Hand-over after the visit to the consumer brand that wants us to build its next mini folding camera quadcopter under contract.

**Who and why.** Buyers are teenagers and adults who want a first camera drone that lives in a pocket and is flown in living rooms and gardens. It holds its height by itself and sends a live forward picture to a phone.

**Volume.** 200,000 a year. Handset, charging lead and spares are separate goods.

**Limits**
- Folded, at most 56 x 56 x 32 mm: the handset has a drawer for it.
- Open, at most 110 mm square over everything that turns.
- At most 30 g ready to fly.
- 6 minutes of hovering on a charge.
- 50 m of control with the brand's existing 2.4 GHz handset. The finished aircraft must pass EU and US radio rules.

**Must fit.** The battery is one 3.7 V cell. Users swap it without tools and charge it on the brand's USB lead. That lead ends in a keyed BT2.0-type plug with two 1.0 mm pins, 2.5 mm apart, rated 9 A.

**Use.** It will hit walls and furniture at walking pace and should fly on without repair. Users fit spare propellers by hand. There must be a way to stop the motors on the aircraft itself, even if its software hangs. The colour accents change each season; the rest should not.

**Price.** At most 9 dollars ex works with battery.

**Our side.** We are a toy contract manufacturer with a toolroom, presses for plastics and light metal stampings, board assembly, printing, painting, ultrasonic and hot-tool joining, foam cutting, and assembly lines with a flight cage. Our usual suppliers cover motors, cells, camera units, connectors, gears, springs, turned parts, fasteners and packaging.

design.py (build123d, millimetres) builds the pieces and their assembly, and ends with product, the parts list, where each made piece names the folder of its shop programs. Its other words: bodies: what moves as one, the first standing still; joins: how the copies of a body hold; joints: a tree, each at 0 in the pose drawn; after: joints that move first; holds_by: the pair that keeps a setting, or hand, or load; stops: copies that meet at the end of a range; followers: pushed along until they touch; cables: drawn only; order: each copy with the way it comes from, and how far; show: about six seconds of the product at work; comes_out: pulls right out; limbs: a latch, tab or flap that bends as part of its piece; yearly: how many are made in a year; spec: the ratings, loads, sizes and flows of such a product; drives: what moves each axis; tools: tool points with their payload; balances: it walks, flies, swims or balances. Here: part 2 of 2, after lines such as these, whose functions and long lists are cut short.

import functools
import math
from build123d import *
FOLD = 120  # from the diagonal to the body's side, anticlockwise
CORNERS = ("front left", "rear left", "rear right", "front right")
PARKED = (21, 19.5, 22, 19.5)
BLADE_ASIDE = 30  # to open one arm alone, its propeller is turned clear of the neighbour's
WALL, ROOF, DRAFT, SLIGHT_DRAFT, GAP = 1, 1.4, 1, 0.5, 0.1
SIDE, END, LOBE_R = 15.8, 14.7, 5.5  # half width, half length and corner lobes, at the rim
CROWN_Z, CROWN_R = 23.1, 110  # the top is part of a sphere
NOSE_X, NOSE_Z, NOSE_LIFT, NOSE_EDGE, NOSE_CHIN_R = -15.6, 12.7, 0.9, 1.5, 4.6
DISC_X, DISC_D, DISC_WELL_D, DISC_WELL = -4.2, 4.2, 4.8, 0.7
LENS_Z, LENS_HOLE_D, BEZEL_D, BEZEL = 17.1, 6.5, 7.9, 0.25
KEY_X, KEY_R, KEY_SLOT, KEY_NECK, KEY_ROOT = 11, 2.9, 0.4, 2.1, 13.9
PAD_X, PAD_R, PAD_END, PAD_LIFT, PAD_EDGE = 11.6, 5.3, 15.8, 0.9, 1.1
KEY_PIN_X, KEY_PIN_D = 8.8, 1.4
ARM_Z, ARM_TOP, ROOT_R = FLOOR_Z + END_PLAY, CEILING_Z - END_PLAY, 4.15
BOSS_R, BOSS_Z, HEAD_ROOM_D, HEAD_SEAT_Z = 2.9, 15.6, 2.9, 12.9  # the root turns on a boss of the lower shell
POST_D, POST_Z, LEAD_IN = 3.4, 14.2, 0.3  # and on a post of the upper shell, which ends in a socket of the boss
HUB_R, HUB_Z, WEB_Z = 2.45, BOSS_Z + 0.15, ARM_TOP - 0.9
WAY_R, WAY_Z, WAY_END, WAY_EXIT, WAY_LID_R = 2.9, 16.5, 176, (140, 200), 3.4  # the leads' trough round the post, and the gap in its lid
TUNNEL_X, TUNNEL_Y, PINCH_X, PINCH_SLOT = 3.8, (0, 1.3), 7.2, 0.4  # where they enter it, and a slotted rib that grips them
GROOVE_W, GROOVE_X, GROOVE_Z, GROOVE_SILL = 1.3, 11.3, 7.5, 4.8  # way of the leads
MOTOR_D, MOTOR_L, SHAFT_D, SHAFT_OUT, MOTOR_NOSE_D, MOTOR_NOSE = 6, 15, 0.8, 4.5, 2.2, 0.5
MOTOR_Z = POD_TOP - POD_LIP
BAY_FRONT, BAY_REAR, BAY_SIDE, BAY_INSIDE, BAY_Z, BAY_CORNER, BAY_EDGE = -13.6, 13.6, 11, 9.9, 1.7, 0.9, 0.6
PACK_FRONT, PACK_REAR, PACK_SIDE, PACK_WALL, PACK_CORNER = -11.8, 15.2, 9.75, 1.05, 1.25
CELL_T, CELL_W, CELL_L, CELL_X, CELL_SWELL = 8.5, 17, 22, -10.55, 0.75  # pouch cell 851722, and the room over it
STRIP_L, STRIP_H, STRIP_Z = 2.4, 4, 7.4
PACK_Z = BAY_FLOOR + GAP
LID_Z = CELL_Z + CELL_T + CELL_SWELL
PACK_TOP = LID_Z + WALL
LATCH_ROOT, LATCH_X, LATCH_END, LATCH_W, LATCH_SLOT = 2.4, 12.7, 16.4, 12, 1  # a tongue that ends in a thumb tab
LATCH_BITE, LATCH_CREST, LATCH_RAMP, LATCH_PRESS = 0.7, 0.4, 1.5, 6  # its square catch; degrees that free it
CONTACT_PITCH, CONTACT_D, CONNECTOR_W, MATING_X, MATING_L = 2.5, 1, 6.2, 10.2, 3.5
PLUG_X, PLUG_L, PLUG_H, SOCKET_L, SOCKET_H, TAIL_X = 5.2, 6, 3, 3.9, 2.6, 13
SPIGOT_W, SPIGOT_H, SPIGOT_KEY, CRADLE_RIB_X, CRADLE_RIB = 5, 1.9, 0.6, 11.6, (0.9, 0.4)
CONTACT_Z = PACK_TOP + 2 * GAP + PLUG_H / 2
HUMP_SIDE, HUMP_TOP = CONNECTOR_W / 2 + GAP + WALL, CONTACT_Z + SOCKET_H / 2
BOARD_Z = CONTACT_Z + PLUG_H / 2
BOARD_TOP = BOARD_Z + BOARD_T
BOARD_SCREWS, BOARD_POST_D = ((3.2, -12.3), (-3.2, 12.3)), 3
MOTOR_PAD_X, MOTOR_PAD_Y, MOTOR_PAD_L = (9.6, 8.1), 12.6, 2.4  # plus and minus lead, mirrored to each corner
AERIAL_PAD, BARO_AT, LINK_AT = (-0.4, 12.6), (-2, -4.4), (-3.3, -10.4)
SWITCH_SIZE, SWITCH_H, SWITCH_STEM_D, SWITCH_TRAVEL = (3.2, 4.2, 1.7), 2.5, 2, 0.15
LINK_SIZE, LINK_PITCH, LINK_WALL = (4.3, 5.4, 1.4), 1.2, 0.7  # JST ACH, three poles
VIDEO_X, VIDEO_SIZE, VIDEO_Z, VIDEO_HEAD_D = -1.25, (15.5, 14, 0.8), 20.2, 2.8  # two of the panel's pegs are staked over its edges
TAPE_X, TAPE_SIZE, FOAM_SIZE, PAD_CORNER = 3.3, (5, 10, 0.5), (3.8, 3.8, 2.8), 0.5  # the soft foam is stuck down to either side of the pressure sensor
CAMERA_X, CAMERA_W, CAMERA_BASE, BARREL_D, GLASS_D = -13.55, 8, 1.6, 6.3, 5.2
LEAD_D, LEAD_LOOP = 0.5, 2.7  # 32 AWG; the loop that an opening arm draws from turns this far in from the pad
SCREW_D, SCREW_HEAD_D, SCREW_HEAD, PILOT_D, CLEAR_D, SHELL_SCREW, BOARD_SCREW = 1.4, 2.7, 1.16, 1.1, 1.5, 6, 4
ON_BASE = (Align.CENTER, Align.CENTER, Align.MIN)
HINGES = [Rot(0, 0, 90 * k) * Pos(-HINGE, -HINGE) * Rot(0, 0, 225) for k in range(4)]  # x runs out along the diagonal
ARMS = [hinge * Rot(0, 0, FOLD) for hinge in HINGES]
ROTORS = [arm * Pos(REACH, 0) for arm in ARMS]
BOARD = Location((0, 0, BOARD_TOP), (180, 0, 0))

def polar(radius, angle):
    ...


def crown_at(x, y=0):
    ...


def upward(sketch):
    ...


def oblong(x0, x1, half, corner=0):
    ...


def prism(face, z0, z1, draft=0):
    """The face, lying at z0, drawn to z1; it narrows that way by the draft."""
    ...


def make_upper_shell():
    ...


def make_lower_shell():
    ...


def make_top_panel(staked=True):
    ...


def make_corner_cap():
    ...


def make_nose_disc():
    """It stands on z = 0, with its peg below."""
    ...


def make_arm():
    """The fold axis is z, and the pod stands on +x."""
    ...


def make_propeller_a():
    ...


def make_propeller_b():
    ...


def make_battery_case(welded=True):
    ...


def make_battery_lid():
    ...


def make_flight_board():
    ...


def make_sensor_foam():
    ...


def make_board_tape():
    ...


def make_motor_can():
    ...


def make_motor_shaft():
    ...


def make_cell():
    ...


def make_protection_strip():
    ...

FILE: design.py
def spigot(play=0):
    """The socket's nose; its two upper corners are bevelled, so that a plug goes on one way only."""
    with BuildPart() as nose:
        with BuildSketch(Plane.YZ.offset(MATING_X)) as section:
            with Locations((0, CONTACT_Z)):
                Rectangle(SPIGOT_W + 2 * play, SPIGOT_H + 2 * play)
            chamfer(section.vertices().group_by(Axis.Y)[-1], SPIGOT_KEY + play / 2)
        extrude(amount=-MATING_L - play)
    return nose.part


def contacts(x):
    return [Location((x, way * CONTACT_PITCH / 2, CONTACT_Z), (0, 90, 0)) for way in (1, -1)]


def make_battery_socket():
    with BuildPart() as socket:
        add(spigot())
        chamfer(socket.faces().sort_by(Axis.X)[0].edges(), 2 * GAP)
        add(prism(oblong(MATING_X, MATING_X + SOCKET_L, CONNECTOR_W / 2), CONTACT_Z - SOCKET_H / 2, HUMP_TOP))
        for way in (1, -1):
            with Locations((CRADLE_RIB_X, way * CONNECTOR_W / 2, CONTACT_Z)):
                Box(CRADLE_RIB[0] + GAP, 2 * CRADLE_RIB[1], SOCKET_H, mode=Mode.SUBTRACT)
            with Locations((TAIL_X, way * CONTACT_PITCH / 2, LID_Z + 2 * GAP)):
                Cylinder(CONTACT_D * 0.4, CONTACT_Z - LID_Z - 2 * GAP, align=ON_BASE)
        with Locations(*contacts(MATING_X - MATING_L)):
            Cylinder(CONTACT_D / 2 + 0.01, MATING_L, align=ON_BASE, mode=Mode.SUBTRACT)
            Cone(CONTACT_D / 2 + GAP, CONTACT_D / 2, 2 * GAP, align=ON_BASE, mode=Mode.SUBTRACT)
    return socket.part


def make_battery_plug():
    with BuildPart() as plug:
        add(prism(oblong(MATING_X - PLUG_L, MATING_X - 2 * GAP, CONNECTOR_W / 2), BOARD_Z - PLUG_H, BOARD_Z))
        chamfer(plug.faces().sort_by(Axis.X)[-1].edges().sort_by(Axis.Z)[0], 2 * GAP)
        add(spigot(GAP), mode=Mode.SUBTRACT)
        with Locations(*contacts(MATING_X - MATING_L - GAP)):
            Cylinder(CONTACT_D / 2, MATING_L - 0.7, align=ON_BASE)
        chamfer(plug.edges().filter_by(GeomType.CIRCLE).group_by(Axis.X)[-1], 0.3)
    return plug.part


def make_power_switch():
    with BuildPart() as switch:
        Box(*SWITCH_SIZE, align=ON_BASE)
        with Locations((0, 0, SWITCH_SIZE[2] - 1)):
            Cylinder(SWITCH_STEM_D / 2 + 0.03, 1, align=ON_BASE, mode=Mode.SUBTRACT)
    return switch.part


def make_switch_stem():
    with BuildPart() as stem:
        foot = SWITCH_SIZE[2] - 1 + SWITCH_TRAVEL
        with Locations((0, 0, foot)):
            Cylinder(SWITCH_STEM_D / 2, SWITCH_H - foot, align=ON_BASE)
        fillet(stem.edges().sort_by(Axis.Z)[-1], 0.2)
    return stem.part


def link_pocket(grow=0):
    length, width, height = LINK_SIZE
    with BuildSketch() as sketch:
        add(oblong(LINK_WALL - length / 2 - grow, (length - LINK_WALL) / 2 + grow, width / 2 - LINK_WALL + grow))
        chamfer(sketch.vertices().group_by(Axis.X)[0], LINK_WALL)
    return prism(upward(sketch.sketch), 2 * GAP, height)


def make_link_socket():
    """Open above: the plug is pressed straight down into it."""
    with BuildPart() as socket:
        Box(*LINK_SIZE, align=ON_BASE)
        add(link_pocket(), mode=Mode.SUBTRACT)
        with Locations(*[(LINK_SIZE[0] / 2, pole * LINK_PITCH, (LINK_SIZE[2] - LEAD_D - GAP) / 2) for pole in (-1, 0, 1)]):
            Box(2 * LINK_WALL, LEAD_D + GAP, LINK_SIZE[2], align=ON_BASE, mode=Mode.SUBTRACT)
    return socket.part


def make_link_plug():
    with BuildPart() as plug:
        add(link_pocket(0.02))
    return plug.part


def make_video_board():
    """Its parts hang underneath: video processor, WiFi chip, memory, crystal and the socket of the flat cable."""
    with BuildPart() as board:
        Box(*VIDEO_SIZE, align=ON_BASE)
        fillet(board.edges().filter_by(Axis.Z), 1)
        for at, size in (((-0.5, -1.1), (7, 7, 0.9)), ((5.4, -3.6), (4, 4, 0.9)), ((5.4, 0.8), (4, 3, 0.8)), ((-0.5, 3.9), (2.5, 2, 0.6)), ((-6.3, 0), (2.5, 9, 1))):
            with Locations((*at, -size[2])):
                Box(*size, align=ON_BASE)
    return board.part


def make_camera():
    """The lens looks along z, from the front of the holder's base."""
    length = CAMERA_X - NOSE_X + BEZEL
    with BuildPart() as camera:
        with Locations((0, 0, -CAMERA_BASE)):
            Box(CAMERA_W, CAMERA_W, CAMERA_BASE, align=ON_BASE)
        Cylinder(BARREL_D / 2, length, align=ON_BASE)
        chamfer(camera.edges().sort_by(Axis.Z)[-1], 0.2)
        with Locations((0, 0, length - 1)):
            Cylinder(GLASS_D / 2, 1, align=ON_BASE, mode=Mode.SUBTRACT)
    return camera.part


def make_lens():
    with BuildPart() as lens:
        back = CAMERA_X - NOSE_X + BEZEL - 1
        with BuildSketch(Plane.XZ):
            with BuildLine():
                Polyline((0, back + 1), (0, back), (GLASS_D / 2, back), (GLASS_D / 2, back + 0.4))
                TangentArc((0, back + 1), (GLASS_D / 2, back + 0.4), tangent=(1, 0))
            make_face()
        revolve(axis=Axis.Z)
    return lens.part


def tapping_screw(length):
    with BuildPart() as screw:
        with BuildSketch(Plane.XZ):
            with BuildLine():
                Polyline((0, SCREW_HEAD), (0, -length), (0.15, -length), (SCREW_D / 2, 0.8 * SCREW_D - length), (SCREW_D / 2, 0), (SCREW_HEAD_D / 2, 0), (SCREW_HEAD_D / 2, 0.6))
                Line((0, SCREW_HEAD), (SCREW_D / 2, SCREW_HEAD))
                TangentArc((SCREW_D / 2, SCREW_HEAD), (SCREW_HEAD_D / 2, 0.6), tangent=(1, 0))
            make_face()
        revolve(axis=Axis.Z)
        with Locations((0, 0, SCREW_HEAD)):
            Box(1.5, 0.35, 1.2, mode=Mode.SUBTRACT)
            Box(0.35, 1.5, 1.2, mode=Mode.SUBTRACT)
    return screw.part


def make_shell_screw():
    return tapping_screw(SHELL_SCREW)


def make_board_screw():
    return tapping_screw(BOARD_SCREW)


if __name__ == "__main__":
    arm, cap, can, shaft = make_arm(), make_corner_cap(), make_motor_can(), make_motor_shaft()
    shell_screw, board_screw = make_shell_screw(), make_board_screw()
    spun = [rotor * Rot(0, 0, angle) for rotor, angle in zip(ROTORS, PARKED)]
    eye = Location((CAMERA_X, 0, LENS_Z), (0, -90, 0))
    assembly = Compound(children=[
        Location() * make_lower_shell(),  # Lower shell-1
        Location() * make_upper_shell(),  # Upper shell-1
        Location() * make_top_panel(),  # Top panel-1
        Pos(DISC_X, 0, crown_at(DISC_X) + NOSE_LIFT - DISC_WELL) * make_nose_disc(),  # Nose disc-1
        *[hinge * cap for hinge in HINGES],  # Corner cap
        *[place * arm for place in ARMS],  # Arm
        *[place * Pos(0, 0, MOTOR_Z) * can for place in ROTORS],  # Motor can
        *[place * Pos(0, 0, MOTOR_Z) * shaft for place in ROTORS],  # Motor shaft
        *[place * make_propeller_a() for place in spun[0::2]],  # Propeller A
        *[place * make_propeller_b() for place in spun[1::2]],  # Propeller B
        BOARD * make_flight_board(),  # Flight board-1
        Pos(KEY_PIN_X, 0, BOARD_TOP) * make_power_switch(),  # Power switch-1
        Pos(KEY_PIN_X, 0, BOARD_TOP) * make_switch_stem(),  # Switch stem-1
        Pos(*LINK_AT, BOARD_TOP) * make_link_socket(),  # Link socket-1
        Pos(*LINK_AT, BOARD_TOP) * make_link_plug(),  # Link plug-1
        Location() * make_battery_plug(),  # Battery plug-1
        Pos(*BARO_AT, BOARD_Z - FOAM_SIZE[2]) * make_sensor_foam(),  # Sensor foam-1
        Pos(VIDEO_X, 0, VIDEO_Z) * make_video_board(),  # Video board-1
        Pos(TAPE_X, 0, VIDEO_Z + VIDEO_SIZE[2]) * make_board_tape(),  # Board tape-1
        eye * make_camera(),  # Camera-1
        eye * make_lens(),  # Lens-1
        Location() * make_battery_case(),  # Battery case-1
        Location() * make_battery_lid(),  # Battery lid-1
        Location() * make_cell(),  # Cell-1
        Location() * make_protection_strip(),  # Protection strip-1
        Location() * make_battery_socket(),  # Battery socket-1
        *[hinge * Location((0, 0, HEAD_SEAT_Z), (180, 0, 0)) * shell_screw for hinge in HINGES],  # Shell screw
        *[Pos(x, y, BOARD_TOP) * board_screw for x, y in BOARD_SCREWS],  # Board screw
    ])


def point(place, x=0, y=0, z=0):
    return [round(v, 3) for v in (place * Pos(x, y, z)).position]


def heading(place, x, y, z):
    return [round(v, 3) for v in ((place * Pos(x, y, z)).position - place.position).normalized()]


def motor_lead(k, pole):
    """From the brush cap, up behind the foot, under the beam, along the root's trough and in a slack loop to the board."""
    arm, hinge, lane = ARMS[k], HINGES[k], (pole + k) % 2
    y, groove, bend = (0.55 - 1.1 * lane) * LEAD_D, GROOVE_X - LEAD_D, 3.2 * LEAD_D
    brush, run, over, middle = MOTOR_Z - MOTOR_L + 0.4, WEB_Z - (0.7 + 1.1 * lane) * LEAD_D, ARM_TOP + 0.7, (POST_D / 2 + WAY_R) / 2
    entry, way_round = polar(middle, 42), polar(1, 138)
    on_arm = [((groove + 2 * bend, y, brush), DOWN), ((groove + 2 * bend, y, GROOVE_Z), DOWN), ((groove + bend, y, GROOVE_Z - bend), (-1, 0, 0)),
              ((groove, y, GROOVE_Z), UP), ((groove, y, run - bend), UP), ((groove - bend, y, run), (-1, 0, 0)), ((PINCH_X, 0, run), (-1, 0, 0)),
              ((TUNNEL_X, sum(TUNNEL_Y) / 2, run), (-1, 0.3, 0)), ((entry.X, entry.Y, run + 0.3), (way_round.X, way_round.Y, 0.6))]
    out = polar(WAY_R + 3 * GAP, WAY_EXIT[1] - 24 + 14 * lane)
    outward = Vector(point(hinge)).normalized()
    pad = Vector(math.copysign(MOTOR_PAD_X[pole], outward.X), math.copysign(MOTOR_PAD_Y - MOTOR_PAD_L / 2, outward.Y))
    along, inward, loop = Vector(math.copysign(1, outward.X), 0), Vector(0, -math.copysign(1, outward.Y)), bend + 0.2 + 0.4 * pole
    turn = pad + inward * (LEAD_LOOP - pole * 0.5) + along * loop
    slack = [(turn + along * loop, over - 0.6 * pole, inward), (turn + inward * loop, BOARD_TOP + 1 - 0.5 * pole, -along), (pad, BOARD_TOP + LEAD_D / 2, -inward)]
    on_frame = [(point(hinge, out.X, out.Y, over), heading(hinge, -1, -0.3, 0.6)), *[(point(Location(), at.X, at.Y, z), heading(Location(), *to)) for at, z, to in slack]]
    colour = (("red", "blue"), ("white", "black"))[k % 2][pole]
    return {"d": LEAD_D, "finish": f"{colour} pvc",
            "through": [[f"{CORNERS[k]} arm", point(arm, *at), heading(arm, *to)] for at, to in on_arm] + [["frame", at, to] for at, to in on_frame]}


def link_wire(pole, colour):
    """Between the boards to the video board's far edge: enough to plug it in with the upper shell lifted."""
    x, y, z = LINK_AT[0] + (LINK_SIZE[0] - LINK_WALL) / 2, LINK_AT[1] + (1 - pole) * LINK_PITCH, BOARD_TOP + LINK_SIZE[2] / 2
    bend, high, edge, shift = 3.2 * LEAD_D + pole * LINK_PITCH, VIDEO_Z + VIDEO_SIZE[2] / 2, VIDEO_SIZE[1] / 2, 1.5
    return fixed_wire(LEAD_D, f"{colour} pvc", "frame", ((x, y, z), (1, 0, 0)), ((x + bend, y + bend, z), (0, 1, 0)), ((x + bend, edge + 1, z), (0, 1, 0)),
                      ((x + bend + shift / 2, edge + 2.7, (z + high) / 2), (2 * shift, 0, high - z)), ((x + bend + shift, edge, high), (0, -1, 0)))


def flat_cable():
    """From the camera's lower edge, up in front of the flight board."""
    back, bend, z = CAMERA_X + CAMERA_BASE, 0.7, VIDEO_Z - 0.5
    return fixed_wire(0.15, "amber plastic", "frame", ((back, 0, PACK_TOP + 0.5), (1, 0, 0)), ((back + bend, 0, PACK_TOP + 0.5 + bend), UP), ((back + bend, 0, z - bend), UP),
                      ((back + 2 * bend, 0, z), (1, 0, 0)), ((VIDEO_X - VIDEO_SIZE[0] / 2 + 0.2, 0, z), (1, 0, 0)))


def fixed_wire(d, finish, body, *points):
    return {"d": d, "finish": finish, "through": [[body, list(at), list(to)] for at, to in points]}


def cell_tab(side):
    end = CELL_X + CELL_L
    return fixed_wire(0.15, "nickel", "pack", ((end, side * CELL_W / 3, STRIP_Z - 1), (1, 0, 0)), ((end + 1, side * CELL_W / 3, STRIP_Z), UP))


def socket_tab(side):
    """Strip 2 wide, soldered to the socket's tail, passed through the lid and spot welded to the back of the protection strip."""
    x, y, top = CELL_X + CELL_L + STRIP_L + GAP / 2, side * CONTACT_PITCH / 2, STRIP_Z + STRIP_H
    return fixed_wire(0.15, "nickel", "pack", ((x, y, top - STRIP_H / 2), UP), ((x, y, top - 3 * GAP), UP), ((TAIL_X, y, LID_Z + 2 * GAP), UP))


def radio_aerial():
    """A quarter wave, laid in a hairpin under the flight board."""
    inner, outer, turn, z = BAY_SIDE + 0.4, SIDE - WALL - 0.45, 8.3, BOARD_Z - 2.2
    return fixed_wire(LEAD_D, "white pvc", "frame", ((*AERIAL_PAD, BOARD_Z), DOWN), ((AERIAL_PAD[0] + 2.4, inner + 0.6, z), (1, -0.3, 0)), ((turn - 2.5, inner, z), (1, 0, 0)), ((turn, inner, z), (1, 0, 0)),
                      ((turn + (outer - inner) / 2, (inner + outer) / 2, z), (0, 1, 0)), ((turn, outer, z), (-1, 0, 0)), ((-turn, outer, z), (-1, 0, 0)))


def video_aerial():
    """Round the key's pin and along the other side, under the roof."""
    edge, z = VIDEO_X + VIDEO_SIZE[0] / 2, VIDEO_Z + 0.1
    return fixed_wire(LEAD_D, "grey pvc", "frame", ((edge, 5.5, z + 0.3), (1, 0, 0)), ((KEY_X + 1, 0, z + 0.2), (0, -1, 0)), ((KEY_PIN_X - 1, -6.6, z), (-1, -0.8, 0)), ((0.5, -13, z - 0.4), (-1, -0.5, 0)))


def moulded(folder, material, finish, **more):
    return {"folder": folder, "material": material, "finish": finish, **more}


def bought(name, material, finish, grams, **more):
    return {"bought": name, "material": material, "finish": finish, "grams": grams, **more}


MATT, GLOSS, BLADES = "#38393c plastic", "#66686c plastic", "#505154 plastic"
MOTOR = "coreless motor 6 x 15, shaft 0.8, 3.7 V, 50000 rpm"
CELL = "lithium polymer pouch cell 851722, 3.7 V, 240 mAh, 45 C, with protection board (trips at 12 A) and the thermistor that this reads"
SWITCH = "tactile switch PTS810, 4.2 x 3.2 x 2.5, surface mount, 1.6 N"
CAMERA = "camera module 8 x 8, VGA sensor with lens and flat cable"
PROPELLERS = ("Propeller A-1", "Propeller B-1", "Propeller A-2", "Propeller B-2")
PACK = ["Battery case-1", "Battery lid-1", "Cell-1", "Protection strip-1", "Battery socket-1"]
FOUR = range(1, 5)
OPEN = {f"{corner} fold": -FOLD for corner in CORNERS}
UP, DOWN = [0, 0, 1], [0, 0, -1]


def spin(turns):
    return {f"{corner} rotor": 360 * turns * (1 if k % 2 else -1) for k, corner in enumerate(CORNERS)}


product = {
    "name": "Mini folding camera quadcopter",
    "yearly": 200000,
    "pieces": {
        "Lower shell": moulded("lower_shell", "ABS", MATT),
        "Upper shell": moulded("upper_shell", "ABS", MATT),
        "Top panel": moulded("top_panel", "ABS", GLOSS, set=True),
        "Nose disc": moulded("nose_disc", "ABS", GLOSS),
        "Corner cap": moulded("corner_cap", "ABS", GLOSS),
        "Arm": moulded("arm", "PA6", MATT),
        "Propeller A": moulded("propeller_a", "PP", BLADES),
        "Propeller B": moulded("propeller_b", "PP", BLADES),
        "Battery case": moulded("battery_case", "ABS", MATT, set=True),
        "Battery lid": moulded("battery_lid", "ABS", MATT),
        "Flight board": {"folder": "flight_board", "material": "FR4", "finish": "green"},
        "Sensor foam": {"folder": "sensor_foam", "material": "foam", "finish": "black foam"},
        "Board tape": {"folder": "board_tape", "material": "foam", "finish": "white foam"},
        "Motor can": bought(MOTOR, "steel, nickel plated", "nickel", 1.6),
        "Motor shaft": bought(MOTOR, "stainless steel", "steel", 0.087),
        "Cell": bought(CELL, "foil pouch, lithium polymer", "silver foil", 6.4),
        "Protection strip": bought(CELL, "circuit board under polyimide tape", "yellow tape", 0.3),
        "Battery socket": bought("keyed battery socket, BT2.0 type, two poles, right angle, 9 A, 15 A for 10 s", "nylon, gilded brass", "white plastic", 0.15),
        "Battery plug": bought("keyed battery plug, BT2.0 type, two poles, right angle, 9 A, 15 A for 10 s", "nylon, gilded brass", "white plastic", 0.17),
        "Power switch": bought(SWITCH, "nylon, stainless steel", "steel", 0.04),
        "Switch stem": bought(SWITCH, "nylon", "black plastic", 0.01),
        "Link socket": bought("JST ACH socket BM03B-ACHSS, three poles, 2 A", "nylon, gilded brass", "white plastic", 0.03),
        "Link plug": bought("JST ACH plug ACHR-03V-S, three poles, 2 A", "nylon, gilded brass", "black plastic", 0.03),
        "Video board": bought("WiFi video module 2.4 GHz, 3.7 V 0.25 A", "FR4", "#1d3557 plastic", 1.1),
        "Camera": bought(CAMERA, "plastic, silicon", "black plastic", 0.3),
        "Lens": bought(CAMERA, "acrylic", "#241c2c plastic", 0.02),
        "Shell screw": {"bought": f"TAPPING {SCREW_D}x{SHELL_SCREW}", "finish": "blackened steel"},
        "Board screw": {"bought": f"TAPPING {SCREW_D}x{BOARD_SCREW}", "finish": "zinc steel"},
    },
    "bodies": {
        "frame": ["Lower shell-1"],
        **{f"{corner} arm": [f"Arm-{n}", f"Motor can-{n}"] for n, corner in zip(FOUR, CORNERS)},
        **{f"{corner} propeller": [f"Motor shaft-{n}", prop] for n, corner, prop in zip(FOUR, CORNERS, PROPELLERS)},
        "pack": PACK,
        "stem": ["Switch stem-1"],
    },
    "joins": [
        ["Top panel-1", "Upper shell-1", "stake"], ["Nose disc-1", "Upper shell-1", "glue"],
        *[[f"Corner cap-{n}", "Upper shell-1", "glue"] for n in FOUR],
        *[[f"Motor can-{n}", f"Arm-{n}", how] for n in FOUR for how in ("press", "snap")],
        *[[prop, f"Motor shaft-{n}", "press"] for n, prop in zip(FOUR, PROPELLERS)],
        *[[part, "Flight board-1", "solder"] for part in ("Power switch-1", "Link socket-1", "Battery plug-1")],
        ["Link plug-1", "Link socket-1", "press"],  # held by its contacts and friction lock
        ["Sensor foam-1", "Flight board-1", "glue"],
        ["Board tape-1", "Upper shell-1", "glue"], ["Video board-1", "Board tape-1", "glue"], ["Camera-1", "Upper shell-1", "glue"],
        ["Cell-1", "Battery case-1", "glue"], ["Battery socket-1", "Battery lid-1", "glue"],
        ["Battery lid-1", "Battery case-1", "weld"],
    ],
    "joints": [
        # It takes about 12 mN m to fold an open arm, and 6 to open a folded one
        *[{"name": f"{corner} fold", "type": "hinge", "on": "frame", "moves": f"{corner} arm", "at": point(hinge, z=BOSS_Z), "axis": UP,
           "range": [-FOLD, 0], "after": {f"{corner} rotor": BLADE_ASIDE}, "holds_by": [f"Arm-{n}", "Lower shell-1"]} for n, corner, hinge in zip(FOUR, CORNERS, HINGES)],
        *[{"name": f"{corner} rotor", "type": "hinge", "on": f"{corner} arm", "moves": f"{corner} propeller", "at": point(rotor, z=MOTOR_Z), "axis": UP,
           "after": OPEN} for corner, rotor in zip(CORNERS, ROTORS)],
        {"name": "battery", "type": "slide", "on": "frame", "moves": "pack", "at": [0, 0, (PACK_Z + PACK_TOP) / 2], "axis": [1, 0, 0],
         "range": [0, BAY_REAR - PACK_FRONT + 2], "comes_out": True, "after": {**OPEN, "latch": LATCH_PRESS}, "holds_by": ["Battery case-1", "Lower shell-1"]},
        {"name": "switch", "type": "slide", "on": "frame", "moves": "stem", "at": [KEY_PIN_X, 0, BOARD_TOP + SWITCH_SIZE[2]], "axis": DOWN, "range": [0, SWITCH_TRAVEL]},
    ],
    "limbs": [
        {"name": "key", "of": "Upper shell-1", "box": [[KEY_X - KEY_R - GAP, -KEY_R - GAP, BOARD_TOP], [KEY_ROOT - GAP, KEY_R + GAP, CROWN_Z + 2]],
         "at": [KEY_ROOT - GAP, 0, crown_at(KEY_ROOT) + PAD_LIFT - WALL / 2], "axis": [0, -1, 0], "range": [0, 1.8]},
        {"name": "latch", "of": "Lower shell-1", "box": [[LATCH_ROOT + WALL / 2, -LATCH_W / 2 - GAP, BAY_Z - GAP], [LATCH_END + GAP, LATCH_W / 2 + GAP, PACK_Z + WALL]],
         "at": [LATCH_ROOT + WALL / 2, 0, BAY_Z + WALL / 2], "axis": [0, 1, 0], "range": [0, LATCH_PRESS]},
    ],
    "followers": [{"joint": "switch", "between": ["Switch stem-1", "key"], "toward": -1}],

    "stops": [
        *[{"joint": f"{corner} fold", "at": at, "between": [f"Arm-{n}", "Upper shell-1"]} for n, corner in zip(FOUR, CORNERS) for at in (-FOLD, 0)],
        {"joint": "battery", "at": 0, "between": ["Battery case-1", "Lower shell-1"]},
    ],
    # 0.7 mN m an ampere, 2 A stalled. With its propeller, at 3.7 V on its leads: 0.9 A, 29000 rpm and 12 g of thrust.
    # Behind 0.14 ohm of cell, protection and plug, all four lift 1.57 times the weight when full and 1.28 times at 3.6 V, where the lamps warn and it lands.
    "drives": [{"joint": f"{corner} rotor", "by": [f"Motor can-{n}", f"Motor shaft-{n}"], "rated": 0.00057, "peak": 0.0013, "speed": 174000, "brake": False}
               for n, corner in zip(FOUR, CORNERS)],
    "tools": [{"on": "Lens-1", "at": [NOSE_X - BEZEL, 0, LENS_Z], "payload_kg": 0}],
    "balances": True,
    # Rails: VBAT, 3.7 V from the cell through its protection strip, socket and plug J1: 2.1 A hovering, 3.9 A at full throttle, 8.3 A with all four
    #   motors stalled (cell, connector and copper bear 9 A). VSW, VBAT behind the key's latch Q5, 0.3 A: the video board and the regulator.
    #   +2V8 from U5, 0.07 A: controller, sensors, radio and four lamps; it holds down to 2.9 V. Left standing, the aircraft switches off after 2 minutes.
    # Motors M1 to M4: 0.9 A each from VBAT, switched low by Q1 to Q4 (5 A each), by two leads through foot, beam and root. No brakes or encoders.
    #   The controller reads the battery's current at the shunt R15, and cuts all four 0.2 s after one stalls.
    # Six-axis sensor U2 and pressure sensor U3: I2C on the flight board. Radio U4: SPI, with a wire aerial.
    # Camera: flat cable to the video board, which has its own aerial and takes VSW, ground and a serial line from socket J2.
    # Stop: the key SW1 is wired to the controller's reset, so resistors pull the motors' gates low even if the program hangs, and VSW then drops.
    "cables": [
        *[motor_lead(k, pole) for k in range(4) for pole in (0, 1)],
        *[link_wire(pole, colour) for pole, colour in enumerate(("yellow", "black", "red"))],
        *[tab(side) for tab in (cell_tab, socket_tab) for side in (1, -1)],
        radio_aerial(),
        video_aerial(),
        flat_cable(),
    ],
    "order": [
        {"put": ["Lower shell-1"]},
        {"group": "board", "steps": [
            {"put": ["Flight board-1"]}, {"put": ["Power switch-1", "Switch stem-1"], "from": UP, "travel": 8}, {"put": ["Link socket-1"], "from": UP, "travel": 8},
            {"put": ["Battery plug-1"], "from": DOWN, "travel": 8}, {"put": ["Sensor foam-1"], "from": DOWN, "travel": 8}]},
        {"put": ["@board"], "from": UP, "travel": 15},
        {"put": ["Board screw-1", "Board screw-2"], "from": UP, "travel": 10},
        {"group": "pack", "steps": [
            {"put": ["Battery case-1"]},
            {"group": "lid", "steps": [{"put": ["Battery lid-1"]}, {"put": ["Battery socket-1"], "from": UP, "travel": 8}]},
            {"put": ["Cell-1", "Protection strip-1", "@lid"], "from": UP, "travel": 12}]},  # joined by the socket's tabs outside the case
        {"put": ["@pack"], "from": [1, 0, 0], "travel": 35},
        *[step for n, corner in zip(FOUR, CORNERS) for step in (
            {"group": corner, "steps": [{"put": [f"Arm-{n}"]}, {"put": [f"Motor can-{n}", f"Motor shaft-{n}"], "from": DOWN, "travel": 32}]},
            {"put": [f"@{corner}"], "from": UP, "travel": 25})],
        {"put": ["Link plug-1"], "from": UP, "travel": 10},
        {"group": "top", "steps": [
            {"put": ["Upper shell-1"]}, {"put": ["Camera-1", "Lens-1"], "path": [[3, 0, 0], [0, 0, -15]]},
            {"put": ["Board tape-1"], "from": DOWN, "travel": 15}, {"put": ["Video board-1"], "from": DOWN, "travel": 15},
            {"put": ["Top panel-1"], "from": UP, "travel": 8}, {"put": ["Nose disc-1"], "from": UP, "travel": 8},
            {"put": [f"Corner cap-{n}" for n in FOUR], "from": UP, "travel": 8}]},
        {"put": ["@top"], "from": UP, "travel": 20},
        {"put": [f"Shell screw-{n}" for n in FOUR], "from": DOWN, "travel": 18},
        *[{"put": [PROPELLERS[k]], "from": UP, "travel": 10} for k in (1, 3, 0, 2)],
    ],
    "show": [
        {"move": OPEN, "seconds": 1.5},
        {"move": {"key": 1.8}, "seconds": 0.3}, {"move": {"key": 0}, "seconds": 0.3},
        {"move": spin(8), "seconds": 3, "steady": True},
        {"move": {name: 0 for name in OPEN}, "seconds": 1.5},
    ],
    "spec": {"grams": 28.4, "size": [50, 50, 30], "volts": 3.7, "watts": 14.5, "run_hours": 0.1},
}
